We build lathe-loading cells for machine shops and sell them from a catalogue.
Each cell needs a six-axis robot arm, complete with its tooling, which runs from our own control cabinet.

1. We need 2,000 a year, at a works cost below 15,000 dollars without the cabinet.
2. The wrist centre must reach 1,420 mm horizontally from the base axis. The base must turn at least 150° each way.
3. The tool flange carries 12 kg, tooling and parts included. The centre of mass may lie 100 mm ahead of the flange and 100 mm off its axis.
4. Top speeds are at least 225°/s on the first three axes, 430°/s on the fourth and fifth, and 630°/s on the last.
5. Arm and tooling weigh less than 155 kg, because our customers' hoists are small.
6. Blanks are aluminium, 42 mm long and 0.5 kg. The rear 22 mm are 86 mm in diameter, with a 50 mm recess behind, and the front is 66 mm. The finished part must be exchanged for a blank in one visit to the lathe, and chips cleared from the chuck.
7. Blanks are placed repeatably within ±0.1 mm.
8. No part may drop if current or air fails. Every axis holds without current, and shoulder and elbow have hard stops.
9. Forward of the elbow, no hose or lead may stand outside the arm's outline, where the lathe could catch it.
10. It works in coolant splash and chips, at 5 to 40 °C.
11. Any motor can be changed without parting the arm's links.
12. It must fit:
   - four M16 anchors on a 250 mm square;
   - customers' tools with a 63 mm locating bore, eight M4 screws on a 56 mm circle and a 3 mm pin;
   - 200 V motor power, 24 V signals and 6 bar air.

The designer's answer:

**What the load asks of each axis**

1. **Worst levers.** The load's centre lies up to √(200² + 100²) = 224 mm from the wrist centre. J5 therefore holds 12 × 9.81 × 0.224 = 26 N m, and so does J4 with the wrist bent. J6 holds 12 N m. Stretched out, the payload alone puts 105 N m on J3 and 176 N m on J2.

2. **Link lengths.** J2 stands 150 mm ahead of J1. The upper arm is 600 mm long, and the forearm runs 640 forward and 200 up. Reach is 150 + 600 + √(640² + 200²) = 1,420 mm.

**Getting hoses to the tool without hanging them outside**

3. **A hollow wrist.** Hoses outside the forearm would be simpler, but the lathe could catch them. A 34 mm conduit instead runs through a 50 mm bore in J4, along the forearm's axis and into the hollow J6 flange. The tool's screw circle limits that flange: a 50 mm bore leaves 1 mm beside each M4 thread.

4. **Wrist motors beside the conduit.** Motors behind the elbow would need concentric shafts through J4, which would take up the passage. Both therefore lie in a one-sided forearm beam, and the head hangs on one crossed roller bearing. Their cables cross J4 as a flat spiral of 1,125 mm and 3¼ turns, in its own chamber.

5. **Valves on the elbow.** Valves at the base would send five hoses through three joints. With the valve box on the elbow, one 6 mm hose comes up the arm, and five 4 mm hoses go on.

**Drives**

6. **Cycloidal reducers for J1 to J3, hypoid gears for J4 to J6.** J1 has a hollow reducer, and its motor stands beside it on 28:112 teeth, so the harness rises up the axis. J2 and J3 carry their cables outside and take solid reducers. The hypoid sets let the wrist motors lie along the beam and J4's hang upright below its bore.

| Axis | Gravity load, N m | Rated / peak, N m | Motor speed at top speed |
|---|---|---|---|
| J1 | none | 490 / 1,225 | 4,980 of 5,000 rpm |
| J2 | about 550, estimated | 412 / 1,029 | 4,910 of 5,000 |
| J3 | 105 and the links | 245 / 612 | 4,830 of 5,000 |
| J4 | 26 and the one-sided beam | 44 / 130 | 5,070 of 6,000 |
| J5 | up to 37, and the head | 31 / 93 | 5,480 of 6,000 |
| J6 | 12 | 22 / 66 | 5,610 of 6,000 |

   The J2 estimate counts 12 kg on top of the grippers. Its motor holds 8 × 131 × 0.8 = 840 N m. The reducer's rating is a mean over the cycle, so full stretch is allowed but cannot be the whole cycle. A larger reducer would add cost and weight for a pose held briefly. J5's drive also bears the reaction of J6's gear: with the load's centre out to the side this makes 12 × 9.81 × (0.2 + 0.1 × 42 / 38) = 37 N m, above its rating but below its peak.

7. **Backlash at the last gear.** The bevel pair is lapped and shimmed to 0.024 mm at 38 mm radius. At a blank 124 mm off the J6 axis this is 0.08 mm, out of a permitted band of 0.2 mm.

8. **Shared motors.** For the cost aim, J1 and J2 use one motor type, J5 and J6 another. The two wrist pinions also take the same type of spur wheel and bearing.

**Weight where it moves, and weight where it stands**

9. **Iron below, aluminium above.** Base and turret are grey iron, which is cheap and stiff, and J2 never lifts them. The upper arm, elbow, forearm and head are A356. An iron upper arm would weigh about 21 kg against an estimated 8, and would take the total from 139 to 152 kg, close to the limit.

10. **Upper arm.** It is a closed box, 110 mm wide at the waist, with walls of about 8 mm. J2's peak torque over a section modulus of about 65 cm³ gives 16 MPa. Ten M10 screws at 25 kN hold it by friction: 10 × 25,000 × 0.12 × 0.047 = 1,410 N m, above the 1,029 N m peak. But 25 kN on the 106 mm² under each bare head is 236 MPa, above A356's yield of about 200, so hardened washers, not in the model yet, must keep the preload from creeping away.

11. **Hard stops.** Lugs on the upper arm meet urethane sleeves 2° beyond the J2 and J3 limits. The steel pins inside stand in bored sockets, so their screws take no blow.

**One visit to the lathe**

12. **Two grippers at right angles.** One gripper would have to leave with the finished part and return. Here the empty gripper takes the part, and J6 turns 180° to present the blank. Fingers in their inner holes take 82 to 93 mm past the washers on their ends, which leaves 2 mm of stroke on the blank.

13. **Holding without supply.** The valves shut the jaws when current fails, and check valves trap the air. If a hose bursts, a 300 N spring remains: at 0.15 friction it holds 45 N against the blank's 5 N. With a twofold margin against slipping, 45 / 2 − 5 = 17.5 N is left, of which J1's full-speed swing, 4 rad/s at 1.6 m, takes 0.5 × 4² × 1.6 = 13 N. Friction alone would leave 4.5 N for the sprung pusher behind the blank and the pull of an emergency stop together. A 25 mm washer on the end of each 16 mm finger therefore reaches (25 − 16) / 2 = 4.5 mm in front of the blank's 86 mm shoulder, which the finished part keeps, since the chuck holds it by its front. A blank that slips moves 6 mm and is caught. To free it, something must force the linked jaws apart against the 300 N spring. A push toward the gap between two fingers bears on each of them in full, so 300 / 2 = 150 N is enough: weight and swing make 18 N, and an emergency stop would need (150 − 18) / 0.5 = 264 m/s². Opened, the washers clear the blank by 3.5 mm. Their screws end 12 mm past the shoulder, so the chuck must stop with its jaws between the fingers, where each has 63 mm. A blow tube between the grippers clears the chuck.

14. **A conduit that is not wrung.** Its far end sits in an acetal bush that turns in the flange. The hoses inside still share J4's 190° and J6's 270° over 1,075 mm, about 430° a metre. That is near their limit, so I treat the conduit as a wearing part. Its life isn't shown: a twist test must set when it is changed, or software must narrow J6's range.

**Making 2,000 a year**

- **Iron castings:** sand cast, then milled. Milling the links from solid would waste most of the metal and miss the cost aim.
- **Aluminium castings:** the upper arm, forearm rear case and wrist head are gravity die-cast. The elbow housing and forearm front case, with more undercuts, are cast in sand cores. The die-cast shapes mostly have 1.5° of draft, and large machined faces carry about 2 to 5 mm of stock.
- **Rear case:** its joint flange is cast as thick as the bulkhead that it feeds, then milled back.
- **Gears:** 16MnCr5, hobbed or milled and case-hardened, then ground; the bevel pair is lapped instead. The hypoid pairs are bought lapped.
- **Covers:** moulded ABS, with walls of 2.5 to 3 mm.
- **Valve box and brackets:** laser-cut sheet, folded where needed.
- **Bought:** motors, reducers, bearings, seals, grippers, valves and connectors.

**Assembly and service**

1. Seat the J1 pipe and reducer on the base. Add the centre gear, turret and J1 motor.
2. Fit the J2 reducer, stops, upper arm and J2 motor.
3. Build the elbow with J4 on the bench, screw it to the arm and fit the J3 motor.
4. Add the forearm rear case, the J6 motor, then the J5 motor with its gear block and shaft.
5. Build the wrist gears in the front case. Swivel it on its one pin to set the J5 spur backlash, then tighten the joint.
6. Fit the head and flange, which would otherwise hide those screws.
7. Lay the harness, fit the valve box and tool, fill the baths and close the covers.

Both wrist motors leave through the open side of the beam. The J5 gear block comes out before the J6 motor.

**Check against the brief**

1. Cost: not costed. Makers' prices and capacity at 2,000 a year must be gathered, and the sum held against 15,000 dollars. Shared motors, castings and iron below J2 serve it.
2. Reach: met, 1,420 mm. Base turn: met, ±170°.
3. Payload: static drive torque is within peak on every axis. J2 at full stretch, and J5 with the load's centre out to the side, pass their rated torque, so their mean torque over the cell's cycle must be worked out, and a drive that exceeds its rating enlarged, before cycle life and motor heat are tested. Bearing moments are to be confirmed.
4. Speed: met on J1 to J5. J6 reaches 630°/s only while J5 is nearly still. J5 also turns J6's gear, so with J5 at full speed in the adverse direction about 200°/s is left: missed for combined moves. A question to the buyer: must J6 reach 630°/s while J5 turns at full speed? That asks (430 + 630 × 38 / 42) × 59 / 6 = 9,830 rpm of a 6,000 rpm motor, so J6's hypoid set would have to be about 11:1 instead of 18:1, which leaves 22 × 11 / 18 = 13 N m rated against a load of 12.
5. Mass: met, 139 kg estimated.
6. Exchange and chip clearing: one visit is met; the jet is to be tested.
7. Repeatability: to be tested. The bevel pair alone takes 0.08 of the 0.2 mm; the play of the hypoid pairs and the other axes, measured at the blank, must first be added.
8. Holding and stops: met in layout, with a brake on every axis and washers on the fingers that catch a blank after a hose burst; brake torque, the grip on its spring alone and stop impact are to be tested. J1 has fixings for an optional stop but ships without one.
9. Hoses: missed at the tool, where two sensor leads run outside the gripper bracket. A closed cover on the bracket must take in both leads as far as the sensors; its room beside the jaws and the chuck has to be worked out. Elsewhere ahead of the elbow, hoses and leads lie inside the arm or on the forearm's axis. The conduit is open for about 250 mm before the flange, and its bow at the ends of J5 is to be tested.
10. Coolant: gaskets and lip seals are provided; to be tested. Work at 5 to 40 °C isn't shown either: motor heat at the top and the lubricants' drag at the bottom have to be calculated.
11. Motor change: met for five motors. For J6's, the J5 shaft must first be drawn from its front bearing, where retaining compound holds it; that is to be tested.
12. Interfaces: met, with 18 mm anchor holes on 250 mm, a 63 mm spigot, eight M4 on 56 mm, a 3 mm pin hole, 200 V, 24 V and 6 bar. The cabinet must also supply 90 V to the brakes and 5 V to the encoders; the buyer has yet to say whether it can.

Two more limits remain. The twin gripper meets the forearm near 125° of J5, so software stops it at 120°. The long J5 shaft's small pinion is also highly loaded: an estimated 1,450 MPa of contact stress against 1,500 allowed, still to be tested. So thin a margin needs a full calculation before release, and a wider gear if that fails.

**Bare sensor leads**

The model that follows still shows the leads bare, which holds up the robot's release. J6 keeps its 18:1 set there until the buyer has answered.

design.py (build123d, millimetres) builds the pieces and their assembly, and ends with product, the parts list, where each made piece names the folder of its shop programs. Its other words: bodies: what moves as one, the first standing still; joins: how the copies of a body hold; joints: a tree, each at 0 in the pose drawn; stops: copies that meet at the end of a range; couples: gears, screws, belts and cables; order: each copy with the way it comes from, and how far; show: about six seconds of the product at work; stands: false if it is held, hung or bolted down; mounted: what a wall, door or bench holds; yearly: how many are made in a year; spec: the ratings, loads, sizes and flows of such a product; drives: what moves each axis; tools: tool points with their payload; harnesses: wires and cables with their ends, holds and runs, cut to length. Part 1 of 5:

FILE: design.py
"""Six-axis hollow-wrist robot, 1,420 mm reach, 12 kg, with a valve box and two three-jaw grippers.

Each link has its own frame: x forward, y to the robot's left, z up, as with the upper arm upright and the forearm level.
Origins: base and turret on the floor under J1, upper arm on J2, elbow on J3, forearm and head at the wrist centre, tool on the flange.
A "way" such as "-Y" is the side from which a feature is made; its spots are the other two coordinates, in x, y, z order.
"""

from math import acos, atan2, cos, degrees, hypot, pi, radians, sin, sqrt, tan
from typing import NamedTuple

from build123d import *


# ---------------------------------------------------------------- axes
J2_X, J2_Z, UPPER_ARM, J4_Z, FOREARM, FLANGE_X = 150, 450, 600, 200, 640, 100
POSE = {"J1": 0, "J2": 10.5, "J3": 0.5, "J4": -8, "J5": -50, "J6": 10}
LIMITS = {"J1": (-170, 170), "J2": (-90, 160), "J4": (-190, 190), "J5": (-140, 140), "J6": (-270, 270),
          "J3": (-90, 180)}
# These are the bare arm's ranges. The twin gripper meets the forearm near 125 degrees of J5, so the cell's software stops it at 120.
DRAFT, STOCK, LEAD = 1.5, 3, 0.5  # draft of castings, machining stock, lead-in chamfer
PLAY, PRESS = 0.02, 0.02  # of spigots and bonded bearings in their seats; interference of pressed gears and large bearings
SHIM, NIP = 0.5, 0.03  # shims are picked in steps of 0.02 about this size; a retainer squeezes its bearings by the nip
DOWEL_D, DOWEL_L = 4, 12
DOWEL_SLOT, DOWEL_FLOAT = DOWEL_D + 2 * PLAY, 0.5  # width of a second dowel's slot, and the dowel's room each way along it

# ---------------------------------------------------------------- base and J1
FOOT, FOOT_T, ANCHOR_PITCH, ANCHOR_D = 283, 15, 250, 18
BASE_SHOULDER, BASE_TOP, BASE_CEILING, BASE_WALL, PANEL_X = 208, 216, 186, 9, -100
BASE_LOW = [(138, 62, 30), (98, 108, 110), (34, 125, 60), (-74, 125, 20), (-98, 104, 12)]  # half outlines: x, y, corner radius
BASE_HIGH = [(134, 15, 12), (80, 78, 110), (30, 99, 60), (-62, 99, 20), (-92, 74, 12)]
PANEL_W, PANEL_Z, PANEL_T, WINDOW_W, WINDOW_Z = 150, (28, 206), 4, 120, (44, 184)
SOCKET_AT, BATTERY_AT, AIR_AT, BASE_TIE = (-34, 126), (26, 96), (30, 166), (20, -36, 69)
INSERTS_Z, SOCKET_EARTH_Z = (-12, 22), 38  # from the socket's middle: its power and signal inserts, and its earth terminals
EARTH_AT, EARTH_WASHER, EARTH_LUG_T, BATTERY_CASE = (-20, -2), (5.3, 10, 0.6), 0.8, (57, 59)
FRAME_EARTH_X, FRAME_EARTH_AT = -84, (30, 53)
TYPE_PLATE, TYPE_PLATE_AT = (64, 26, 0.5), (-14, 31)
J1_STOP_AT, J1_DOG_HOLES = (121, 0), [(-130, -10), (-130, 10)]
BRACKET_T, FOOT_PINS = 3, [(x, y) for x in (-90, 90) for y in (-129, 129)]
J1_PIPE_D, J1_PIPE_BORE, J1_PIPE_COLLAR = 58, 52, 70
J1_CASE_D, J1_CASE_Z, J1_SPIGOT, TURRET_Z = 222, (221, 266), 182, 279
J1_OUTLET_AT, GREASE_PCD, GREASE_WAY, CARRIER_O_RING = (18, 196), 94, 8, 108
BASE_BOSSES = [(y, 55) for y in (-102, 102)]
SUN_BORE, CENTRE_GEAR_Z, CENTRE_BEARING_Z, J1_SEAL_Z = 72, 290, 309, 324
CENTRE_SPIGOT, CENTRE_JOURNAL = SUN_BORE - 0.05, 70 + PRESS
CENTRE_FLOAT = 0.5  # the reducer sets the centre gear's height, so its bearing stands clear of the floor of its seat

# ---------------------------------------------------------------- turret and J2
DECK_Z, TURRET_R, J1_MOTOR_Y, J1_MOTOR_Z = 328, 135, 105, 345
J2_AT, J2_MOTOR_Y, REDUCER_Y, HUB_Y, ADAPTER_T = (J2_X, J2_Z), -22, -58, -105, 5
CHEEK = [(70, 300, 0), (70, 505, 14), (96, 531, 14), (204, 531, 14), (230, 505, 14), (230, 392, 20), (157, 284, 12), (100, 284, 0)]
CHEEK_Y, MAST_Y, MAST_TIE_Z, CABLE_COVER_Y, CABLE_COVER_Z = (-56, 22), 19, 430, -70, 508
TRANSPORT_PADS, J1_PLUG_AT = [(-53, 290), (53, 290)], (0, 311)
J2_STOP_R, J2_STOP_ANGLES, J3_STOP_AT, J3_STOP_Y, STOP_D, STOP_H = 103, (215, 255), (62, 62), -78, 36, 23
STOP_PIN_D, STOP_SOCKET, STOP_HEAD, STOP_GRIP = 24, 22, (30, 3), 36
J2_TIE_AT, J2_TIE_TURN = (-4, -68), -50
COVER_WALL, COVER_DRAFT = 3, 1
SHOULDER_RIM, SHOULDER_FACE, SHOULDER_TOP, CHIN_Y, CHIN_AT = 24, 202, 558, 51, (181, 329)
SHOULDER_STEP, SHOULDER_DROP = 2.5, 16  # the cover's front steps in beyond the turret's chin, and its hump falls away beyond the J1 motor
SHOULDER_CREASES = [(72, 0, 0, 0), (84, SHOULDER_STEP, 0, 0.3), (140, SHOULDER_STEP, 0, 0.3)]  # y, step, drop, and a step all round
SHOULDER = [(226, 526, 34), (118, 526, 110), (36, SHOULDER_TOP, 70), (-82, SHOULDER_TOP, 30), (-82, 345, 32), (196, 339, 34), (226, 384, 44)]

# ---------------------------------------------------------------- upper arm
J2_HUB_R, J3_HUB_R, WAIST, ARM_WALL = 82, 70, 55, 8
ARM_IN, ARM_OUT, HUB_IN, HUB_OUT, HUB_FLOOR, ARM_PARTING = -121, -188, -108, -150, -130, -132
ARM_HOLES, ARM_HOLE_D = [(0, 161), (0, 299), (0, 439)], 38
J2_PLUG_X, HUB_NOTCH = 40, (65, 48, 72)
J2_LUG, J3_LUG = (90, 24, -64), (76, 32, -86)  # inner radius, half angle, top; each meets its stop 2 degrees past the axis's limit
TIE_PLATE_Z, TIE_REACH = (250, 440), 85

# ---------------------------------------------------------------- elbow housing and J4
BARREL, BARREL_FLAT, BARREL_X, NOSE, LID_T = 85, 35, (81, 142, 183), 67, 8
J3_MOTOR_Y, SHELF_Z, SHELF_Y, GEARBOX_Z, GEARBOX_Y, MOTOR_PLATE_T = -30, (58, 80), 25, (66, 103), 74, 8
GEARBOX = [(46, -44), (158, -44), (179, -18), (179, 42), (146, 69), (112, GEARBOX_Y), (46, GEARBOX_Y)]
MOTOR_PLATE = [(53, 2), (96, -24), (166, -24), (177, -10), (177, 41), (145, 67), (112, 72), (53, 72)]
J4_PINION_AT, J4_WHEEL_Z, J4_BEARINGS_Z, MOTOR_PLATE_PINS = (128, 22), 74, 99, [(72, 1), (169, 8)]
J4_SEAT_Z = (J4_BEARINGS_Z - SHIM + NIP, J4_BEARINGS_Z + 28 + SHIM)  # four bearings between two shims
J3_COVER_FACE, J3_COVER = 126, [(62, 56, 18), (-67, 56, 46), (-67, -64, 52), (62, -64, 18)]
J4_COVER = [(30, 50, 8), (30, -63, 8), (122, -63, 9), (122, -2, 8), (183, 50, 9), (183, 100, 8), (70, 100, 8), (70, 50, 8)]
CHAMBER_D, CHAMBER_X, J4_BATH_D, J4_BEARING_D, J4_BEARING_X = 146, 107, 130, 124, (154, 168)
PASSAGE, J4_PIPE_D, J4_RING_X, CHANNEL_AT, CHANNEL_D = 50, 54, (138, 150), (-34, 0), 12
J4_INNER_RING, J4_SLEEVE_D, J4_PILOT = 90, 84, 3  # the ring gear centres on the bearing's inner ring, and the sleeve in the ring gear
SIGHT_GLASS_AT, INLET_AT, STAY_Y, STAY_T, STAY_TIE = (123, 224), (-77.5, 137), -60, 4, (142, -158, 98)
INLET_Y, INLET_X, INLET_Z, INLET_SLOT, GROMMET, GROMMET_SQUEEZE = -BARREL - 0.5, 120, (120, 165), 10, (16, 16), 0.4
ROLL_SOCKETS = [(17, 30, 17), (0, 62, 12)]  # J4 motor: ahead of its axis, under its flange, thread
BOX_POSTS = [(x, y) for x in (-30, 20) for y in (-44, 4)]
BOX_SIDE = [(72, 104), (72, 231), (-130, 268), (-130, 164), (-68, 104)]
VALVE_H, BOARD = 40, (92, 52)
BOX_W, BOX_FLOOR, HOOD_T, TRAY_T = 170, 104, 1.5, 2
BOX_FRONT, BOX_TAB = 65, (18, 20)
BOX_SPONGE_T, BOX_GAP = 6, 4  # the hood's gaskets, free and where the tray's edge squeezes them
VALVES_AT, BOARD_AT, EXHAUST_AT, CONDUIT_TIE = (-31, 46), (0, 214), (15, 8), (40, 24, 121)
BOX_TIES, TIE_ARM = [((16, 27), 90), ((-28, -70), 145)], 21  # tie mounts under the tray: screw and heading; from a mount's screw to its tie
BOX_INLETS, BOX_INLET_D, CONDUIT_HOLE = [(-48, 116.5), (-66, 116.5)], 9, 40

# ---------------------------------------------------------------- forearm and wrist
BEAM_H, BEAM_IN, BEAM_FLOOR, BEAM_RIM, BEAM_OUT = 98, -23, -28, -92, -111
ROOT_X, ROOT_T, TUBE_END, JOINT_X, BULKHEAD_X = -456, 12, -231, -131, -149
WRIST_IN, WRIST_NOSE, SLOPE, SLOPE_Y, GEAR_COVER_T = -49, 50, 13, -91, 6
J5_PINION_AT, J6_PINION_AT = (-82, 21), (-84, -18)
BLOCK_X, BLOCK_Z, WHEEL_X, PINION_BEARINGS_X = (-300, -254), 41, -124, (-101, -52)
PINION_SEAT_X = (PINION_BEARINGS_X[0] - SHIM + NIP, PINION_BEARINGS_X[1] + SHIM)  # four bearings and their spacer between two shims
PINION_BEARING_W, TANDEM = 7, 2  # at each end of a wrist pinion two bearings share the thrust, and the two pairs stand back to back
SPUR_POCKET_D, SPUR_POCKET_X, SPUR_POCKET_WALL, BLOCK_PINS = 18, -105, 4.5, [(-293, -44), (-261, -80)]
PULL_DOWEL, PULL_DOWEL_Z = (6, 16, 4), -48  # diameter, length, and the thread by which it is drawn out
# The wrist swivels on its one pin to set the backlash of the J5 spur pair, which is read at the bare drive shaft in the open motor bay.
# The pin lies by the J6 pair's line of centres, which therefore stay as bored within 0.02.
JOINT_PIN_AT, CONDUIT_D, CONDUIT_BUSH_X = (-37, 3), 34, (41, 46, 62, FLANGE_X - 0.5)
CONDUIT_BUSH_PLAY = 0.6  # the acetal bush still turns in the steel flange when it is warm and damp
J5_BEARING_D, J5_BEARING_Y, J5_HUB_D, J5_SPIGOT = 88, (-55, -67), 60, 42
COVER_SEAMS, COVER_PANEL, SEAM, BEAM_PADS_X = (-304, -296), (-282, -154, 19), (1.2, 0.6), (-402, -326)
COVER_FACET = [(-422, 12.5, 2), (-312, 12.5, 1.5), (-312, 19, 1.5), (-335, 19, 8), (-392, 28, 8), (-422, 26, 2)]  # on each side of the middle rib
COVER_GATE = (-276, -20.5)  # the moulding's gate, under one of its feet
SPONGE_T, SPONGE_GAP, COVER_FEET = 1.5, 1, (7, 13.5)  # the forearm cover's gasket, free and squeezed, and the feet that set the squeeze
HEAD_FACE, HEAD_LID, HEAD_X, HEAD_R, BEVEL_ROOM, HUB_PLATE_T = -43.5, -27, (30, 57), 48, 89, 4.5
HEAD_PLATE = [(57, 49, 4), (-29, 49, 10), (-54, 22, 14)]
J6_HOUSING_X, J6_BEARING_X, FLANGE_REAR, FLANGE_D, TOOL_PCD = (57, 72, 88), 68, 28, 63, 56
WRIST_GLASS_AT, WRIST_PARTING, GUARD_T = (0, 28), -76, 1
GEAR_COVER_HALF = [(51, 48.5, 28), (-8, 48.5, 20), (-44, 39.5, 8), (-59, 22, 8)]
WHEEL_SEAT, SHAFT_END, BEVEL_SEAT = 12, 8, 56  # bores of the gears
BEVEL_JOURNAL, BEVEL_NECK, BEVEL_BEARINGS_Y, BEVEL_SPACER, J6_RING_Y = 20, 17.5, (-43, -57), 2, (-69.5, -81.5)
RETAINER_T, RETAINER_D, RETAINER_BORE, PINION_SPACER = 3, 43.5, 24, PINION_BEARINGS_X[1] - PINION_BEARINGS_X[0] - 2 * TANDEM * PINION_BEARING_W
CENTRING_RING = (70, 75.9)  # bore and nose of the ring behind the J6 bearing
FLANGE_SEATS, FLANGE_LIP = (54, BEVEL_SEAT + 0.08, 60, FLANGE_D), 48  # for rear seal, bevel gear, bearing and front seal
GASKET_T, GASKET_GAP = 0.5, 0.4  # free and squeezed
JOURNAL, SHAFT_JOURNAL = 15 + PRESS / 2, 15 - PLAY  # the hypoid pinions are pressed into their bearings, the drive shaft slides in
SHAFT_BODY, SHAFT_NECK = 13.5, 10.5  # as stout as the J6 motor and the hob allow, so that the overhung pinion bears across its face
SHAFT_STEPS = (14, 12, 101, 23, 10)  # lengths of the drive shaft's end, rear seal track, body, journal and neck

# ---------------------------------------------------------------- tool
GRIPPER_BACK, GRIPPER_D, GRIPPER_H, JAW_TOP = 55, 100, 56, 60
JAW_STROKE, JAW_RESERVE = 10, 2  # the jaws meet the blank with some stroke to spare
OPENED = (JAW_STROKE - JAW_RESERVE, 0)  # the first gripper stands open, the second is shut on the blank
BAR_R, BAR_W, BAR_T, FINGER_R, FINGER_D, FINGER_H = (16, 82), 20, 14, (51, 68), 16, 54  # past their end washers, the fingers' inner place takes 82 to 93 mm, the outer 116 to 127
STAR_Z, STAR_R, STAR_T, BLANK_D = 103, 66, 3, 86
PUSHER_STROKE, PUSHED = 10, (0, 6)  # the blank holds the second pusher in against its spring
BRACKET_NOSE, TOOL_PIN_AT, GRIPPER_PINS = 74, (0, 28), [(0, -40), (0, 40)]
AIR_FLOOR, AIR_PORTS, SENSOR_HOLE = 34, [(-9, 11), (9, 11), (-9, -11), (9, -11), (0, 0)], (12, 0)
GRIPPER_PORTS = [(GRIPPER_BACK - z * sqrt(2), y) for y, z in AIR_PORTS[:2]]
# The blow tube leans to the left, so that its jet passes the first gripper's jaw and a part in it, and strikes the chuck ahead of the fingers.
BLOW_TUBE_D, BLOW_TUBE_WALL, BLOW_BEND_R, BLOW_TUBE = 4, 0.75, 10, [(18, 35, 35), (40, 132, 112), (27, 0, 0)]  # feed, turn, bend


class Gear(NamedTuple):
    module: float
    teeth: int
    width: float
    play: float = 0.05  # off each tooth, in modules

    @property
    def tip(self):
        return self.module * (self.teeth + 2)

    @property
    def backlash(self):
        return self.play * self.module

    def centres(self, mate):
        return self.module * (self.teeth + mate.teeth) / 2


# tooth counts and ratios
J1_PINION, CENTRE_GEAR = Gear(1.5, 28, 14), Gear(1.5, 112, 12)
J4_PINION, J4_WHEEL = Gear(1, 28, 9), Gear(1, 66, 8)
WRIST_PINION, SHAFT_GEAR, WRIST_WHEEL = Gear(0.7, 18, 8), Gear(0.7, 28, 8), Gear(0.7, 59, 8)
BEVEL_SHAFT, BEVEL_GEAR, BEVEL_ADDENDUM, BEVEL_DEDENDUM = Gear(2, 42, 6), Gear(2, 38, 6), 1.7, 2.1
BEVEL_BACKLASH = 0.012  # off each tooth: 2 minutes of arc at the flange, set by a shim behind each gear
SPLINE = Gear(0.5, 38, 6, play=0)  # of the bevel shaft; the J6 ring gear is drawn on tight and centres on its ground tips
RATIO = {"J1": 32.5, "J2": 131, "J3": 126, "J4": 30, "J5": 15, "J6": 18}


class Servo(NamedTuple):
    frame: float
    flange: float
    body: float
    cap: float
    pilot: float
    pcd: float
    bolt: int
    shaft: float
    reach: float


LARGE_SERVO, ELBOW_SERVO = Servo(130, 24, 173, 32, 110, 145, 8, 19, 46), Servo(90, 13, 124, 22, 80, 100, 6, 14, 30)
POWER_SOCKET_Z, ENCODER_SOCKET_Z, BRAKE_SOCKET_Z, STRAIGHT_PLUG = -148, -194, -35, 32
ELBOW_SOCKETS, ELBOW_SOCKET_Z = [(53.5, -9), (53.5, 9)], -110  # J3 motor: power and encoder, looking toward the flange
ROLL_SERVO, WRIST_SERVO = Servo(58, 9, 96, 18, 40, 66, 4, 9, 24), Servo(58, 9, 70, 16, 40, 66, 4, 9, 33)


class Reducer(NamedTuple):
    flange: float
    spigot: float
    carrier: float
    pcd: float
    bore: float


J2_REDUCER, J3_REDUCER, REDUCER_FLANGE_T, REDUCER_SPIGOT = Reducer(159, 133, 118, 146, 34), Reducer(133, 112, 96, 123, 28), 22, 16

# screws: pitch, clearance hole, head, key, counterbore
METRIC = {3: (0.5, 3.4, 5.5, 2.5, 6.5), 4: (0.7, 4.5, 7, 3, 8), 5: (0.8, 5.5, 8.5, 4, 10), 6: (1, 6.6, 10, 5, 11),
          8: (1.25, 9, 13, 6, 15), 10: (1.5, 11, 16, 8, 18), 12: (1.75, 13.5, 18, 10, 20), 16: (1.5, 18, 24, 14, 26)}  # M16 is the sight glasses' fine thread
CLINCH = {4: (5.4, 7.9), 5: (6.4, 8.7)}  # self-clinching nuts: shank, body
KEYS = {9: (3, 1.4), 12: (4, 1.8), 14: (5, 2.3), 19: (6, 2.8)}  # DIN 6885 by shaft: width, depth in the hub
WASHERS = {4: (4.3, 12, 2), 5: (5.3, 16, 3), 6: (6.4, 25, 3)}  # hardened end washers of the gears: bore, outside, thickness
END_GAP, J4_WASHER_SEAT = 0.5, 2  # a shaft ends short of its washer, so that the screw clamps gear and bearings
SHIM_RING = (20, 28)  # DIN 988
SEALS = {"J1 pipe seal": (J1_PIPE_D, 72, 8), "J4 front seal": (J4_INNER_RING, 100, 6), "J4 rear seal": (118, J4_BATH_D, 6), "Lid seal": (80, 90, 6),
         "Shaft rear seal": (10, 18, 5), "Shaft front seal": (15, 21, 5), "J5 seal": (J5_HUB_D, 70, 5), "J6 rear seal": (54, 60, 4),
         "J6 front seal": (FLANGE_D, 72, 5)}  # shaft, bore, width
BALL_BEARINGS = {"688": (8, 16, 5), "6802": (15, 24, 5), "7902": (15, 28, PINION_BEARING_W), "6814": (70, 90, 10)}
TAPER_BEARING = (BEVEL_JOURNAL, 37, 12)  # 32904, 17 kN static; J6's peak torque puts 5 kN on the outer one


# ================================================================ frames and features
WAYS = {"+X": Plane.YZ, "-Y": Plane.XZ, "+Z": Plane.XY, "-X": -Plane.YZ, "+Y": -Plane.XZ, "-Z": -Plane.XY}
CENTRE = ((0, 0),)


def sign(way):
    return -1 if isinstance(way, str) and way[0] == "-" else 1


def local(way, spot):
    """A spot in the coordinates of the plane that looks that way."""
    return (spot[0], -spot[1], *spot[2:]) if isinstance(way, str) and way in ("-X", "+Y", "-Z") else tuple(spot)


def plane(way, level=0):
    return (WAYS[way] if isinstance(way, str) else way).offset(sign(way) * level)


def seat(way, level, spot=(0, 0), turn=0):
    """The place of a piece whose z axis points that way."""
    return plane(way, level).location * Pos(*local(way, spot)) * Rot(0, 0, turn)


def polar(radius, angle, about=(0, 0)):
    return about[0] + radius * cos(radians(angle)), about[1] + radius * sin(radians(angle))


def circle_of(count, pcd, start=0, about=(0, 0)):
    return [polar(pcd / 2, start + k * 360 / count, about) for k in range(count)]


def bearing_to(a, b):
    return degrees(atan2(b[1] - a[1], b[0] - a[0]))


def box(a0, a1, b0, b1, radius=0):
    return [(a0, b0, radius), (a1, b0, radius), (a1, b1, radius), (a0, b1, radius)]


def square(size, about=(0, 0), radius=0):
    return box(about[0] - size / 2, about[0] + size / 2, about[1] - size / 2, about[1] + size / 2, radius)


def both_sides(half):
    return [*half, *[(a, -b, *rest) for a, b, *rest in reversed(half)]]


def octagon(half, flat, radius, about=(0, 0)):
    return [(a + about[0], b + about[1], radius) for a, b in both_sides([(half, flat), (flat, half), (-flat, half), (-half, flat)])]


def rounded(corners, radius):
    return [(a, b, radius) for a, b, *_ in corners]


def inset(corners, by):
    """The same rounded outline, smaller by a wall."""
    points = [Vector(c[:2]) for c in corners]
    hand = 1 if sum(a.cross(b).Z for a, b in zip(points, points[1:] + points[:1])) > 0 else -1
    inner = []
    for before, here, after, corner in zip(points[-1:] + points, points, points[1:] + points[:1], corners):
        first, second = (Vector(0, 0, hand).cross(side).normalized() for side in (here - before, after - here))
        moved = here + (first + second) * (by / (1 + first.dot(second)))
        inner.append((moved.X, moved.Y, corner[2] + (-by if first.cross(second).Z * hand > 0 else by)))
    return inner


def outline(way, level, corners):
    """A face through corners (a, b) or (a, b, radius)."""
    corners = [local(way, c) for c in corners]
    if sum(a[0] * b[1] - a[1] * b[0] for a, b in zip(corners, corners[1:] + corners[:1])) < 0:
        corners.reverse()
    with BuildSketch(plane(way, level)) as sketch:
        Polygon(*[c[:2] for c in corners], align=None)
        for a, b, radius in (c for c in corners if len(c) > 2 and c[2]):
            fillet(sketch.vertices().sort_by_distance((a, b, 0))[0], radius)
    return sketch.sketch.face()


def prism(way, start, end, corners, taper=0, edge=0, foot=0):
    """An outline drawn out that way; taper is its draft, edge rounds its far end and foot its near one."""
    along = Axis((0, 0, 0), plane(way).z_dir)
    with BuildPart() as body:
        extrude(outline(way, start, corners), abs(end - start))
        if taper:
            draft(body.faces().sort_by(along)[1:-1], plane(way, start), taper)
        for radius, index in ((edge, -1), (foot, 0)):
            if radius:
                fillet(body.faces().sort_by(along)[index].edges(), radius)
    return body.part


def boss(way, start, end, d, spot=(0, 0), taper=0, edge=0):
    height = abs(end - start)
    return seat(way, start, spot) * revolved([(0, 0), (d / 2, 0), (d / 2 - height * tan(radians(taper)), height, edge), (0, height)])


def lofted(way, sections, ruled=True):
    with BuildPart() as body:
        loft([outline(way, level, corners) for level, corners in sections], ruled=ruled)
    return body.part


def revolved(profile):
    """A solid about z from (radius, z) corners."""
    with BuildPart() as body:
        revolve(outline("-Y", 0, profile), Axis.Z)
    return body.part


def turned(outside, inside=0, lead=LEAD):
    """A stepped round body from z = 0: (diameter, length) outside and inside, or one bore right through. Outer corners are chamfered."""
    def steps(rows):
        z, points = 0, []
        for d, length in rows:
            points += [(d / 2, z), (d / 2, z + length)]
            z += length
        return points

    inside = inside if isinstance(inside, list) else [(inside, sum(length for _, length in outside))]
    corners = [Vector(p) for p in steps(outside) + steps(inside)[::-1]]
    profile = []
    for before, here, after in zip(corners[-1:] + corners, corners, corners[1:] + corners[:1]):
        into, onward = here - before, after - here
        size = min(lead, into.length / 3, onward.length / 3)
        if size and here.X and into.cross(onward).Z > 0:
            profile += [here - into.normalized() * size, here + onward.normalized() * size]
        else:
            profile.append(here)
    return revolved([(p.X, p.Y) for p in profile])


def folded(way, start, end, line, thickness):
    """Sheet folded along a line through its middle, with an inside radius of one thickness."""
    with BuildPart() as body:
        with BuildSketch(plane(way, start)):
            with BuildLine(mode=Mode.PRIVATE) as middle:
                FilletPolyline(*[local(way, p) for p in line], radius=1.5 * thickness)
            trace(middle.line.edges(), thickness)
        extrude(amount=abs(end - start), dir=plane(way).z_dir)
    return body.part


def remove(*shapes):
    add(list(shapes), mode=Mode.SUBTRACT)


class Cut(NamedTuple):
    """A machined feature: it starts on top, a plane that looks at the tool, and goes depth into the piece."""
    kind: str
    top: Plane
    depth: float
    spots: list
    d: float = 0
    fit: bool = False
    lead: float = 0
    thread: float = 0


MACHINED = []  # the machined features of the pieces, in the order in which they are cut


def cut_away(*chips):
    remove(*chips)


def machine(cut, profile):
    MACHINED.append(cut)
    tool = revolved(profile)
    cut_away(*[cut.top.location * Pos(*spot) * tool for spot in cut.spots])


def bore(way, top, floor, d, spots=CENTRE, fit=False, lead=0):
    """A flat-bottomed round pocket; fit makes it an H7 seat, lead chamfers its mouth."""
    depth, r = abs(top - floor), d / 2
    mouth = [(r + lead, 0), (r, -lead)] if lead else [(r, 0)]
    machine(Cut("bore", plane(way, top), depth, [local(way, s) for s in spots], d, fit, lead), [(0, 0), *mouth, (r, -depth), (0, -depth)])


def lead_in(way, top, d, spots=CENTRE, lead=1):
    """A chamfer on the far mouth of a seat that is bored from the other side."""
    machine(Cut("lead", plane(way, top), 4, [local(way, s) for s in spots], d, lead=lead), [(0, 0), (d / 2 + lead, 0), (d / 2 - lead, -2 * lead), (0, -2 * lead)])


def point_of(d):
    """The height of a 140 degree drill point."""
    return d / 2 * tan(radians(20))


def drill(way, top, floor, d, spots=CENTRE, fit=False):
    depth, r = abs(top - floor), d / 2
    machine(Cut("drill", plane(way, top), depth, [local(way, s) for s in spots], d, fit), [(0, 0), (r, 0), (r, -depth), (0, -depth - point_of(d))])


def ream_for_dowels(way, top, spots):
    """Blind holes for half of a dowel."""
    drill(way, top, top - sign(way) * (DOWEL_L / 2 + 1), DOWEL_D, spots, fit=True)


def slot_for_dowel(way, top, floor, first, second):
    """A slot for the second dowel, in line with the first: it stops the piece turning and leaves their distance free."""
    first, second, depth = local(way, first), local(way, second), abs(top - floor)
    ends = [polar(side * DOWEL_FLOAT, bearing_to(first, second), second) for side in (-1, 1)]
    with BuildPart() as slot:
        with BuildSketch(plane(way, top)):
            SlotCenterPoint(second, ends[1], DOWEL_SLOT)
        extrude(amount=-depth)
    MACHINED.append(Cut("slot", plane(way, top), depth, ends, DOWEL_SLOT))
    cut_away(slot.part)


def tap(way, top, length, size, spots=CENTRE):
    """A tapped hole, drilled two pitches deeper than its thread."""
    pitch = METRIC[size][0]
    r, core, depth = size / 2, (size - pitch) / 2, length + 2 * pitch
    machine(Cut("tap", plane(way, top), depth, [local(way, s) for s in spots], size, thread=length),
            [(0, 0), (r, 0), (r, -length), (core, -length), (core, -depth), (0, -depth - point_of(2 * core))])


def face(way, top, floor, corners, cutter=20):
    """A flat milled inside a convex outline, whose corners keep the cutter's radius."""
    MACHINED.append(Cut("face", plane(way, top), abs(top - floor), [local(way, c)[:2] for c in corners], cutter))
    cut_away(prism(way, floor, top, rounded(corners, cutter / 2)))


def hob(gear, start):
    """Involute teeth, 20 degrees, from z = start; one tooth stands on +x."""
    pitch = gear.module * gear.teeth / 2
    base, root, top = pitch * cos(radians(20)), pitch - 1.25 * gear.module, gear.tip / 2 + 0.05
    foot = max(base, root)

    def flank(radius, side):
        roll = acos(base / max(radius, base))
        half = (pi * gear.module / 2 - gear.backlash) / (2 * pitch) + tan(radians(20)) - radians(20) - tan(roll) + roll
        return polar(radius, 180 / gear.teeth + side * (180 / gear.teeth - degrees(half)))

    with BuildPart() as gap:
        with BuildSketch(Plane.XY.offset(start)):
            with BuildLine():
                for side in (1, -1):
                    ThreePointArc(flank(foot, side), flank((foot + top) / 2, side), flank(top, side))
                    if root < foot:
                        Line(flank(root, side), flank(foot, side))
                Line(flank(root, 1), flank(root, -1))
                ThreePointArc(flank(top, 1), polar(top, 180 / gear.teeth), flank(top, -1))
            make_face()
        extrude(amount=gear.width, dir=(0, 0, 1))
    MACHINED.append(Cut("hob", Plane.XY.offset(start + gear.width), gear.width, [gear]))
    cut_away(*[Rot(0, 0, k * 360 / gear.teeth) * gap.part for k in range(gear.teeth)])


def keyway(shaft, length):
    """DIN 6885 keyway through a hub, toward +x."""
    width, depth = KEYS[shaft]
    MACHINED.append(Cut("broach", Plane.XY.offset(length), length, [(shaft / 2 + depth, 0)], width))
    cut_away(prism("+Z", 0, length, box(0, shaft / 2 + depth, -width / 2, width / 2)))


def bevel_point(gear, mate, across, height, share=1):
    """A point on a bevel gear whose apex is the origin: height above the pitch cone, at a share of the cone distance."""
    cone = atan2(gear.teeth, mate.teeth)
    return Vector(gear.module * gear.teeth / 2 + height * cos(cone), across, mate.module * mate.teeth / 2 - height * sin(cone)) * share


def bevel_gap(gear, mate, height):
    """Half the width of a tooth gap at its large end (Tredgold's equivalent spur gear)."""
    pitch = gear.module * gear.teeth / 2 / cos(atan2(gear.teeth, mate.teeth))
    roll = acos(pitch * cos(radians(20)) / (pitch + height))
    return (pitch + height) * ((pi * gear.module / 2 + BEVEL_BACKLASH) / (2 * pitch) - tan(radians(20)) + radians(20) + tan(roll) - roll)


def bevel_share(gear, mate):
    return 1 - gear.width / (gear.module * hypot(gear.teeth, mate.teeth) / 2)


def bevel_rim(gear, mate):
    """The corners of the blank round the teeth, from the small end to the back cone."""
    small = bevel_share(gear, mate)
    corners = [(-BEVEL_DEDENDUM - 1, small), (BEVEL_ADDENDUM, small), (BEVEL_ADDENDUM, 1), (-BEVEL_DEDENDUM - 2.4, 1)]
    return [(p.X, p.Z) for p in (bevel_point(gear, mate, 0, *c) for c in corners)]


def bevel_flank(gear, mate, side, share=1):
    """One flank of the gap that lies on +x, from its root to above the tip."""
    heights = (-BEVEL_DEDENDUM, 0, BEVEL_ADDENDUM + 0.3)
    return Edge.make_three_point_arc(*[bevel_point(gear, mate, side * bevel_gap(gear, mate, h), h, share) for h in heights])


def bevel_teeth(gear, mate):
    """Straight bevel teeth."""
    ends = []
    for share in (bevel_share(gear, mate) - 0.005, 1.005):
        left, right = (bevel_flank(gear, mate, side, share) for side in (1, -1))
        ends.append(Wire([left, Edge.make_line(left @ 1, right @ 1), right, Edge.make_line(right @ 0, left @ 0)]))
    gap = Solid.make_loft(ends, ruled=True)
    MACHINED.append(Cut("bevel", plane("-Z", bevel_rim(gear, mate)[1][1]), 0, [gear, mate]))
    cut_away(*[Rot(0, 0, k * 360 / gear.teeth) * gap for k in range(gear.teeth)])


class Bolts(NamedTuple):
    """A set of like screws. Their heads look that way and bear at level; grip is the length up to the piece that they go into.
    sheet is the thickness of that piece, if it has clinch nuts on its far side."""
    body: str
    size: int
    length: int
    way: object
    level: float
    grip: float
    spots: list = CENTRE
    head: str = "Cap"
    sheet: float = 0

    @property
    def joint(self):
        return self.level - sign(self.way) * self.grip

    def on(self, way, level, about=(0, 0)):
        """The same screws, in the frame of a piece that sits at seat(way, level, about)."""
        return self._replace(way="+Z" if way == self.way else "-Z", level=sign(way) * (self.level - level),
                             spots=[local(way, (a - about[0], b - about[1])) for a, b in self.spots])


def clear_for(bolts, sunk=0):
    """Clearance holes; sunk is the depth of a counterbore or spot face."""
    if sunk:
        bore(bolts.way, bolts.level + sign(bolts.way) * sunk, bolts.level, METRIC[bolts.size][4], bolts.spots)
    drill(bolts.way, bolts.level, bolts.joint, METRIC[bolts.size][1], bolts.spots)


def tap_for(bolts, through=0):
    """Tapped holes, two pitches past the screws' tips or right through a wall of that thickness."""
    tap(bolts.way, bolts.joint, (through or bolts.length - bolts.grip) + 2 * METRIC[bolts.size][0], bolts.size, bolts.spots)


def clinch_for(bolts):
    """Holes for the shanks of clinch nuts."""
    drill(bolts.way, bolts.joint, bolts.joint - sign(bolts.way) * bolts.sheet, CLINCH[bolts.size][0], bolts.spots)


def swing(at, axis, angle):
    return Pos(*at) * Location((0, 0, 0), axis, angle)


FRAME = {"base": Rot(0, 0, 180)}
FRAME["turret"] = FRAME["base"] * swing((0, 0, 0), (0, 0, 1), POSE["J1"])
FRAME["upper arm"] = FRAME["turret"] * swing((J2_X, 0, J2_Z), (0, 1, 0), POSE["J2"])
FRAME["elbow"] = FRAME["upper arm"] * swing((0, 0, UPPER_ARM), (0, -1, 0), POSE["J3"])
FRAME["forearm"] = FRAME["elbow"] * swing((FOREARM, 0, J4_Z), (1, 0, 0), POSE["J4"])
FRAME["head"] = FRAME["forearm"] * swing((0, 0, 0), (0, -1, 0), POSE["J5"])
FRAME["tool"] = FRAME["head"] * swing((FLANGE_X, 0, 0), (1, 0, 0), POSE["J6"])

J4_MOTOR_AT = polar(J4_WHEEL.centres(J4_PINION), 160, J4_PINION_AT)
SHAFT_AT = polar(WRIST_WHEEL.centres(WRIST_PINION), 13, J5_PINION_AT)
J5_MOTOR_AT = polar(SHAFT_GEAR.centres(WRIST_PINION), 258, SHAFT_AT)
J6_MOTOR_AT = polar(WRIST_WHEEL.centres(WRIST_PINION), 18, J6_PINION_AT)
GEAR_COVER = Plane((0, SLOPE_Y, 0), x_dir=(*polar(1, SLOPE), 0), z_dir=(*polar(1, SLOPE - 90), 0))
GRIPPERS = [Plane((0, 0, 0), x_dir=(1, 0, -side), z_dir=(1, 0, side)).offset(GRIPPER_BACK) for side in (1, -1)]
J4_AT, J3_AT = (0, J4_Z), (0, UPPER_ARM)
J4_MOTOR_Z, J5_MOTOR_X, J6_MOTOR_X = (seat_level - GASKET_GAP for seat_level in (GEARBOX_Z[0] - MOTOR_PLATE_T, BLOCK_X[0], BULKHEAD_X))
J4_FACET = Plane((136, GEARBOX_Y + COVER_WALL, 0), x_dir=(0, 0, 1), z_dir=(*polar(1, 55), 0))  # the elbow cover's nose follows the gearbox
SHOULDER_PLACE = swing((0, SHOULDER_RIM, SHOULDER_TOP), (1, 0, 0), COVER_DRAFT)
BASE_LEAN = (BASE_LOW[2][1] - BASE_HIGH[2][1]) / (BASE_SHOULDER - FOOT_T + 4)
BASE_SIDE = Plane((0, BASE_LOW[2][1] + BASE_LEAN * (FOOT_T - 4), 0), x_dir=(-1, 0, 0), z_dir=(0, 1, BASE_LEAN))
DECK_HOLES, TURRET_HOLES = circle_of(6, 156), [polar(102, a) for a in (154.5, 217.5, 280.5)]


def motor_holes(servo, about=(0, 0)):
    return circle_of(4, servo.pcd, 45, about)


def end_screw(body, size, length, way, shaft_end, spot, head="Cap"):
    grip = END_GAP + WASHERS[size][2]
    return Bolts(body, size, length, way, shaft_end + sign(way) * grip, grip, [spot], head)


# Two of the forearm's root screws lie in the motor bay. A long driver reaches them through two holes in the bulkhead.
BAY_SCREWS, DRIVER_HOLES = both_sides([(-35, 13.5)]), [(-42, 14), (-34.5, -13.5)]
# Every screw goes in with medium thread locker, which also seals those that stand in oil or grease.
BOLTS = {
    "panel": Bolts("base", 6, 16, "-X", PANEL_X - PANEL_T, PANEL_T, [(y, z) for y in (-67, 67) for z in (38, 196)]),
    "socket": Bolts("base", 4, 8, "-X", PANEL_X - PANEL_T - 4, 4, [(SOCKET_AT[0] + y, SOCKET_AT[1] + z) for y in (-16, 16) for z in (-51.5, 51.5)]),
    "battery box": Bolts("base", 4, 8, "-X", PANEL_X - PANEL_T - 4, 4, [(BATTERY_AT[0], BATTERY_AT[1] + z) for z in (-38, 38)]),
    "base bracket": Bolts("base", 5, 10, "-X", PANEL_X - PANEL_T, PANEL_T, [(BASE_TIE[1] + y, 55) for y in (-12, 12)], sheet=BRACKET_T),
    "frame earth": Bolts("base", 5, 10, "-X", FRAME_EARTH_X - EARTH_WASHER[2] - EARTH_LUG_T, EARTH_WASHER[2] + EARTH_LUG_T, [FRAME_EARTH_AT]),
    # Each main reducer has a port on either side, so that new grease drives the old right through it
    "J1 outlet": Bolts("base", 8, 10, "-X", PANEL_X, 0, [J1_OUTLET_AT], "Plug"),
    "J2 inlet": Bolts("turret", 8, 10, "+Z", CHEEK[2][1] + 2, 0, [(178, -33)], "Sealing"),
    "J1 carrier": Bolts("base", 12, 70, "+Z", BASE_TOP + 52, 52, circle_of(6, 140, 30)),
    "turret": Bolts("turret", 8, 70, "+Z", 319, 319 - J1_CASE_Z[1], [polar(102, a) for a in (20, 36, *range(144, 313, 21))]),
    "centre gear": Bolts("J1 centre gear", 5, 20, "+Z", CENTRE_GEAR_Z + CENTRE_GEAR.width, CENTRE_GEAR.width, circle_of(6, 92)),
    "J1 motor": Bolts("turret", 8, 35, "+Z", J1_MOTOR_Z + LARGE_SERVO.flange, LARGE_SERVO.flange, motor_holes(LARGE_SERVO, (0, J1_MOTOR_Y))),
    "J1 plug": Bolts("turret", 8, 10, "+Y", 156, 0, [J1_PLUG_AT], "Sealing"),
    "J1 inlet": Bolts("turret", 8, 10, "+Z", DECK_Z - 3, 0, [(32, -66)], "Sealing"),
    "J2 motor": Bolts("turret", 8, 40, "+Y", J2_MOTOR_Y + LARGE_SERVO.flange, LARGE_SERVO.flange, motor_holes(LARGE_SERVO, J2_AT)),
    "J2 case": Bolts("turret", 6, 35, "-Y", REDUCER_Y - REDUCER_FLANGE_T, REDUCER_FLANGE_T, circle_of(16, J2_REDUCER.pcd, 11.25, J2_AT)),
    "J2 stops": Bolts("turret", 10, 50, "-Y", REDUCER_Y + STOP_SOCKET - STOP_GRIP, STOP_GRIP, [polar(J2_STOP_R, a, J2_AT) for a in J2_STOP_ANGLES]),
    "turret bracket": Bolts("turret", 6, 16, "+Z", DECK_Z + 2 * BRACKET_T, 2 * BRACKET_T, [(-84, -6), (-62, -6)]),
    "cable cover": Bolts("turret", 5, 8, "-Y", MAST_Y - 1.5 * BRACKET_T, BRACKET_T, [(-18, 528), (12, 528)], sheet=BRACKET_T),
    "J2 tie": Bolts("turret", 5, 12, "+Z", DECK_Z + 3, 3, [J2_TIE_AT], "Button"),
    "shoulder cover": Bolts("turret", 5, 8, "+Z", SHOULDER_TOP, COVER_WALL, [(-26, 36), (16, 36)], "Button", BRACKET_T),
    "shoulder cover lug": Bolts("turret", 5, 12, "+Y", CHIN_Y + COVER_WALL, COVER_WALL, [CHIN_AT], "Button"),
    "J2 hub": Bolts("upper arm", 10, 45, "-Y", HUB_FLOOR + 1, 29, [polar(47, side + 25 * k) for side in (90, 270) for k in range(-2, 3)]),
    "J3 hub": Bolts("upper arm", 8, 45, "-Y", HUB_FLOOR + 1, 29, circle_of(9, 74, 90, J3_AT)),
    "hub plugs": Bolts("upper arm", 8, 10, "-Y", HUB_FLOOR - 4, 0, [(-J2_PLUG_X, 0), (J2_PLUG_X, 0), J3_AT], "Sealing"),
    "tie plates": Bolts("upper arm", 5, 10, "-Y", ARM_OUT - 3, 3, [(x, z + dz) for z in TIE_PLATE_Z for x in (-25, 25) for dz in (-16, 16)]),
    "J3 case": Bolts("elbow", 5, 35, "-Y", REDUCER_Y - REDUCER_FLANGE_T, REDUCER_FLANGE_T, circle_of(16, J3_REDUCER.pcd, 11.25)),
    "J3 motor": Bolts("elbow", 6, 22, "+Y", J3_MOTOR_Y + ELBOW_SERVO.flange, ELBOW_SERVO.flange, motor_holes(ELBOW_SERVO)),
    "J3 stop": Bolts("elbow", 10, 50, "-Y", J3_STOP_Y + STOP_SOCKET - STOP_GRIP, STOP_GRIP, [J3_STOP_AT]),
    "J3 inlet": Bolts("elbow", 6, 8, "-Z", -66, 0, [(0, -39)], "Sealing"),
    "elbow stay": Bolts("elbow", 6, 16, "-Y", STAY_Y - STAY_T, STAY_T, [(104, 52), (104, 78)]),
    "motor plate": Bolts("elbow", 5, 16, "-Z", GEARBOX_Z[0] - MOTOR_PLATE_T, MOTOR_PLATE_T + GASKET_GAP, [(88, -9), (163, -16), (169, 36), (127, 64)]),
    "J4 drain": Bolts("elbow", 8, 8, "-Z", GEARBOX_Z[0] - MOTOR_PLATE_T, 0, [(146, 22)], "Sealing"),
    "J4 filler": Bolts("elbow", 8, 8, "+Z", J4_Z + BARREL - 1.5, 0, [(126, 0)], "Sealing"),  # also the vent, sunk in the top pad
    # three of the J4 motor's screws go on into the housing and clamp the plate round the gear pocket; the fourth lies under the spur wheel
    "J4 motor": Bolts("elbow", 4, 25, "-Z", J4_MOTOR_Z - ROLL_SERVO.flange, ROLL_SERVO.flange + MOTOR_PLATE_T + 2 * GASKET_GAP,
                      motor_holes(ROLL_SERVO, J4_MOTOR_AT)[:3]),
    "J4 motor short": Bolts("elbow", 4, 16, "-Z", J4_MOTOR_Z - ROLL_SERVO.flange, ROLL_SERVO.flange + GASKET_GAP, motor_holes(ROLL_SERVO, J4_MOTOR_AT)[3:]),
    "J4 bearing": Bolts("elbow", 5, 16, "-X", J4_BEARING_X[1] - 8, 8, circle_of(8, 112, 22.5, J4_AT)),
    "lid": Bolts("elbow", 4, 12, "-X", BARREL_X[0] - 3.5, 3.5, [*circle_of(8, 164, 22.5, J4_AT), (-61, 126)]),
    "inlet plate": Bolts("elbow", 4, 10, "-Y", INLET_Y - BRACKET_T, BRACKET_T, [(90, 156), (113, 127)]),
    "elbow cover tab": Bolts("elbow", 5, 12, "+Y", GEARBOX_Y + COVER_WALL, COVER_WALL, [(82, 80)]),
    "elbow cover lug": Bolts("elbow", 5, 12, "+Y", J3_MOTOR_Y + COVER_WALL, COVER_WALL, [(-73, 0)]),
    "tray": Bolts("elbow", 6, 35, "+Z", BOX_FLOOR + TRAY_T, BOX_FLOOR + TRAY_T - SHELF_Z[1], BOX_POSTS),
    "valves": Bolts("elbow", 4, 12, "+Z", BOX_FLOOR + TRAY_T + 7, 7, [(VALVES_AT[0] + x, VALVES_AT[1]) for x in (-28, 28)], sheet=TRAY_T),
    "hood left": Bolts("elbow", 4, 6, "+Y", BOX_W / 2, HOOD_T, [(52, 117), (-91, 144), (-117, 235)], "Button", TRAY_T),
    "hood right": Bolts("elbow", 4, 6, "-Y", -BOX_W / 2, HOOD_T, [(52, 117), (-91, 144), (-117, 235)], "Button", TRAY_T),
    "board": Bolts("elbow", 3, 6, "+X", BOX_SIDE[2][0] + 10.6, 1.6, [(BOARD_AT[0] + y, BOARD_AT[1] + z) for y in (-40, 40) for z in (-20, 20)]),
    "J4 ring gear": Bolts("forearm", 4, 50, "-X", CHAMBER_X + 5 - FOREARM, J4_RING_X[1] - CHAMBER_X - 5, circle_of(8, 70, 22.5)),
    "forearm root": Bolts("forearm", 5, 20, "+X", ROOT_X + ROOT_T, ROOT_T, [*circle_of(8, 74, 247.5)[:6], *BAY_SCREWS]),
    "forearm joint": Bolts("forearm", 5, 20, "+X", JOINT_X + 11, 11, [(-30, z) for z in (-42, -22, 0, 22, 42)]),

    "forearm joint outer": Bolts("forearm", 5, 20, "-X", JOINT_X - 8, 8, [(-103, 2)]),
    # The wrist motors are unscrewed from the open bay: that of J5 as it stands, that of J6 once the gear block is out. The forearm stays joined.
    "J6 motor": Bolts("forearm", 4, 20, "-X", J6_MOTOR_X - WRIST_SERVO.flange, WRIST_SERVO.flange + GASKET_GAP, motor_holes(WRIST_SERVO, J6_MOTOR_AT)),
    "J5 motor": Bolts("forearm", 4, 20, "-X", J5_MOTOR_X - WRIST_SERVO.flange, WRIST_SERVO.flange + GASKET_GAP, motor_holes(WRIST_SERVO, J5_MOTOR_AT)),
    "gear block": Bolts("forearm", 5, 16, "-Z", -BLOCK_Z - 6.5, 6.5, [(-288, -62), (-266, -62)], "Button"),
    "forearm cover": Bolts("forearm", 4, 12, "-Y", BEAM_RIM - 3, 3 + SPONGE_GAP, both_sides([(-450, 42), (-144.5, 25)])),
    "forearm cover side": Bolts("forearm", 3, 10, "-Y", BEAM_RIM - 3, 3 + SPONGE_GAP, both_sides([(-316, 46)]), "Button"),
    "forearm cover middle": Bolts("forearm", 4, 12, "-Y", BEAM_RIM - 3, 3 + SPONGE_GAP, [(-276, -25), (-276, 25)]),
    "guard": Bolts("forearm", 3, 6, "+Y", BEAM_IN + GUARD_T, GUARD_T, [(x, z) for x in (-221, -148) for z in (-44, 44)], "Button"),
    "tube": Bolts("forearm", 3, 6, "+Y", 21, 0, both_sides([(-288, 42.5)])),
    "J5 bearing": Bolts("forearm", 4, 12, "-Y", J5_BEARING_Y[0] - 6.5, 6.5, circle_of(8, 78, 0)),
    "gear cover": Bolts("forearm", 4, 16, GEAR_COVER, GEAR_COVER_T, GEAR_COVER_T + GASKET_GAP, [(-40, -33), (-40, 33), (37, -36), (37, 36), (-52, 2)]),
    "wrist plugs": Bolts("forearm", 8, 8, GEAR_COVER, GEAR_COVER_T, 0, [(24, -29), (24, 29), (-27, 0)], "Sealing"),  # drain, vent, filler
    "J5 ring gear": Bolts("head", 4, 20, "-Y", J5_BEARING_Y[1] - SHIM - 2, 14 + SHIM, circle_of(8, 52, 22.5)),
    "head": Bolts("head", 4, 20, "+Y", HEAD_LID - 1, 15.5, both_sides([(22, 44), (-25, 43.5), (-47, 19)])),
    "J6 housing": Bolts("head", 3, 25, "+X", J6_HOUSING_X[1], J6_HOUSING_X[1] - J6_HOUSING_X[0], circle_of(8, 87.4, 22.5)),
    "bracket": Bolts("tool", 4, 20, "+X", 13, 13, circle_of(8, TOOL_PCD, 22.5)),
    "gripper 1": Bolts("tool", 6, 30, GRIPPERS[0], 20, 20, circle_of(3, 82, 60)),
    "gripper 2": Bolts("tool", 6, 30, GRIPPERS[1], 20, 20, circle_of(3, 82, 60)),
    "conduit bracket": Bolts("elbow", 4, 6, "+Z", BOX_FLOOR + 2 * TRAY_T, TRAY_T, [(CONDUIT_TIE[0], CONDUIT_TIE[1] + y) for y in (28, 42)], sheet=TRAY_T),
    "box ties": Bolts("elbow", 5, 8, "-Z", BOX_FLOOR - 3, 3, [spot for spot, _ in BOX_TIES], "Button", TRAY_T),
    # retainers of the hypoid pinions' bearings
    "J4 retainer": Bolts("elbow", 3, 10, "-Z", J4_SEAT_Z[0] - RETAINER_T, RETAINER_T, circle_of(4, 35, 45, J4_PINION_AT), "Button"),
    "wrist retainer": Bolts("forearm", 3, 10, "-X", PINION_SEAT_X[0] - RETAINER_T, RETAINER_T,
                            [(-83, 1.5), *circle_of(3, 35, 30, J5_PINION_AT)[:2], *circle_of(3, 35, 210, J6_PINION_AT)[:2]], "Button"),
    # end screws of keyed gears
    "J1 pinion": end_screw("J1 rotor", 6, 16, "-Z", J1_MOTOR_Z - LARGE_SERVO.reach, (0, J1_MOTOR_Y)),
    "J2 input": Bolts("J2 rotor", 6, 35, "-Y", J2_MOTOR_Y - LARGE_SERVO.reach - 21, 21, [J2_AT]),
    "J3 input": Bolts("J3 rotor", 5, 35, "-Y", J3_MOTOR_Y - ELBOW_SERVO.reach - 24, 24),
    "J4 motor gear": end_screw("J4 rotor", 4, 10, "+Z", J4_MOTOR_Z + ROLL_SERVO.reach, J4_MOTOR_AT),
    "J4 wheel": end_screw("J4 pinion", 5, 16, "-Z", J4_WHEEL_Z + J4_WASHER_SEAT + END_GAP, J4_PINION_AT),
    "J5 wheel": end_screw("J5 pinion", 5, 16, "-X", WHEEL_X + END_GAP, J5_PINION_AT),
    "J6 wheel": end_screw("J6 pinion", 5, 16, "-X", WHEEL_X + END_GAP, J6_PINION_AT),
    "J6 ring gear": end_screw("bevel shaft", 6, 12, "-Y", J6_RING_Y[1] + END_GAP, (0, 0), "Button"),
}
JAWS = {f"jaw {g + 1}{letter}": (g, 120 * k) for g in (0, 1) for k, letter in enumerate("abc")}
JAW_SCREWS = Bolts("", 5, 16, "+Z", JAW_TOP + 8, 8, [(23, 0), (35, 0)])
for jaw, (g, angle) in JAWS.items():
    BOLTS[jaw] = JAW_SCREWS._replace(body=jaw, way=GRIPPERS[g], spots=[polar(r + OPENED[g], angle) for r, _ in JAW_SCREWS.spots])
    BOLTS[f"finger of {jaw}"] = Bolts(jaw, 6, 16, -GRIPPERS[g], -JAW_TOP - 7, 7, [polar(FINGER_R[0] + OPENED[g], -angle)])
    # holds the washer that catches the blank by its shoulder if it slips
    BOLTS[f"catch of {jaw}"] = Bolts(jaw, 6, 12, GRIPPERS[g], JAW_TOP + BAR_T + FINGER_H + WASHERS[6][2], WASHERS[6][2],
                                     [polar(FINGER_R[0] + OPENED[g], angle)], "Button")
for g, back in enumerate(GRIPPERS):
    BOLTS[f"pusher {g + 1}"] = Bolts(f"pusher {g + 1}", 5, 12, back, STAR_Z - PUSHED[g] + STAR_T, STAR_T, head="Button")


# ================================================================ castings
def base_body():
    half, notch = FOOT / 2, FOOT / 2 - 15
    foot = both_sides([(half, half, 16), (62, half, 10), (44, notch, 10), (-44, notch, 10), (-62, half, 10), (-half, half, 16),
                       (-half, 92, 10), (PANEL_X - 4, 70, 10)])
    with BuildPart() as body:
        add(lofted("+Z", [(FOOT_T - 4, both_sides(BASE_LOW)), (BASE_SHOULDER, both_sides(BASE_HIGH))]))
        fillet(body.faces().sort_by(Axis.Z)[-1].edges(), 3)
        add(prism("+Z", -STOCK, FOOT_T, foot, DRAFT, edge=3))
        add(boss("+Z", BASE_SHOULDER - 6, BASE_TOP + STOCK, 176, taper=5))
        add(prism("+Z", BASE_SHOULDER - 6, BASE_TOP + STOCK, both_sides([(133, 12, 8), (76, 24, 6)]), 3, edge=2))  # seat of the optional J1 stop
        add(prism("-X", -70, PANEL_X, box(-PANEL_W / 2 - 2, PANEL_W / 2 + 2, 6, PANEL_Z[1] + 1, 8)))
        add([boss("-X", -70, PANEL_X + 1, 26, spot, 3, edge=2) for spot in BASE_BOSSES])
    return body.part


def base_room():
    def inside(half, share):
        return both_sides([(x * share, y * share, r * share) for x, y, r in half])

    with BuildPart() as room:
        add(lofted("+Z", [(-STOCK - 1, inside(BASE_LOW, 1 - BASE_WALL / 125)), (BASE_CEILING, inside(BASE_HIGH, 1 - BASE_WALL / 125))]))
        fillet(room.faces().sort_by(Axis.Z)[-1].edges(), 6)
        add(prism("-X", -60, PANEL_X - 12, box(-WINDOW_W / 2, WINDOW_W / 2, *WINDOW_Z, 6)))
        add(boss("+Z", BASE_CEILING - 10, BASE_TOP + 10, J1_PIPE_D - 2 * STOCK))
        x, (y, z), sill = FRAME_EARTH_X, FRAME_EARTH_AT, WINDOW_Z[0] - 2  # the earth boss behind the window's sill, left unpainted
        remove(prism("+Y", y - 12, y + 12, [(PANEL_X, 10), (x + 20, 36, 6), (x + 20, z + 9, 4), (x, z + 9, 2), (x, sill, 3), (PANEL_X, sill)]))
    return room.part


def make_base():
    anchors, outlet, (y, z) = [c[:2] for c in square(ANCHOR_PITCH)], BOLTS["J1 outlet"], J1_OUTLET_AT
    x = -sqrt((GREASE_PCD / 2) ** 2 - y ** 2)
    with BuildPart() as base:
        add(base_body())
        remove(base_room())
        drill("-Z", -STOCK, FOOT_T + 1, ANCHOR_D, anchors)  # four M16 anchor bolts
        drill("-Z", -STOCK, FOOT_T + 1, 8, FOOT_PINS)  # for locating pins
        drill("+Z", BASE_TOP + STOCK, BASE_CEILING - 1, 8, DECK_HOLES)  # to drive the reducer off
        tap_for(BOLTS["panel"])
        tap_for(BOLTS["frame earth"])
        drill("-X", outlet.level, x, 6.75, outlet.spots)
        tap_for(outlet)
        face("-Z", -STOCK, 0, square(FOOT + 70), 63)
        face("+Z", BASE_TOP + STOCK, BASE_TOP, box(-100, 150, -100, 100), 63)
        bore("+Z", BASE_TOP, BASE_TOP - 6, J1_PIPE_COLLAR, fit=True, lead=LEAD)
        bore("+Z", BASE_TOP - 6, BASE_CEILING - 1, J1_PIPE_D, fit=True, lead=1)
        bore("+Z", FOOT_T + 1, FOOT_T - 1, 30, anchors)
        tap_for(BOLTS["J1 carrier"])
        tap("+Z", BASE_TOP, 21, 12, [J1_STOP_AT])  # for the post of the optional J1 stop
        drill("+Z", BASE_TOP, z - 2, GREASE_WAY, [(x, y)])  # from the groove under the reducer down to the grease outlet
    return base.part


def stop_seats(bolts):
    """Each stop pin stands in a bored socket, which takes the blow; its screw only keeps it in."""
    level = bolts.joint - STOP_SOCKET
    bore("-Y", level - STOCK, level, STOP_D + 8, bolts.spots)
    bore("-Y", level, bolts.joint, STOP_PIN_D, bolts.spots, fit=True, lead=LEAD)
    tap_for(bolts)


def turret_body():
    low = TURRET_Z - STOCK
    with BuildPart() as body:
        add(revolved([(0, low), (TURRET_R, low), (TURRET_R - 1, 295, 8), (116, DECK_Z - 1, 8), (0, DECK_Z - 1)]))
        add(boss("+Z", DECK_Z - 4, DECK_Z + 7, 90, taper=10, edge=2))
        add(prism("+Z", DECK_Z - 6, J1_MOTOR_Z + STOCK, square(134, (0, J1_MOTOR_Y), 12), foot=4))
        add(boss("+Z", low + 4, DECK_Z, 72, (0, J1_MOTOR_Y)))  # houses the J1 pinion
        add(boss("+Y", 120, 158, 34, J1_PLUG_AT, edge=3))
        for x, z in TRANSPORT_PADS:
            add(prism("+Z", low, z + 17, box(x - 19, x + 19, -133, 133, 5), DRAFT, edge=4))
        add(prism("+Z", low, DECK_Z - 6, box(-144, -100, -20, 20, 5), DRAFT, edge=3))  # lug for the optional J1 stop
        add(prism("+Z", DECK_Z - 4, DECK_Z + 2, box(-94, -52, -18, 18, 8), 10))
        add(boss("+Z", DECK_Z - 4, DECK_Z + 2, 34, J2_TIE_AT, 10))
        # the cheek that carries J2, with its chin
        add(prism("+Y", *CHEEK_Y, CHEEK, edge=6, foot=6))
        add(prism("+Y", -40, 44, [(213, 371, 5), (156, 286, 10), (96, 286, 5), (96, 314, 5), (158, 314, 10), (196, 371, 5)], edge=4))
        add(boss("+Y", 10, CHIN_Y + 2, 15, CHIN_AT))
        add(boss("-Y", -45, REDUCER_Y - STOCK, J2_REDUCER.flange - 1, J2_AT))
        for spot in BOLTS["J2 stops"].spots:
            add(boss("+Y", REDUCER_Y - STOCK, -8, STOP_D + 6, spot, edge=6))
        add(prism("+Z", CHEEK[2][1] - 4, CHEEK[2][1] + 4, box(J2_X, 200, -46, -6, 6), 5, edge=2))  # pad on the cheek's crown
    return body.part
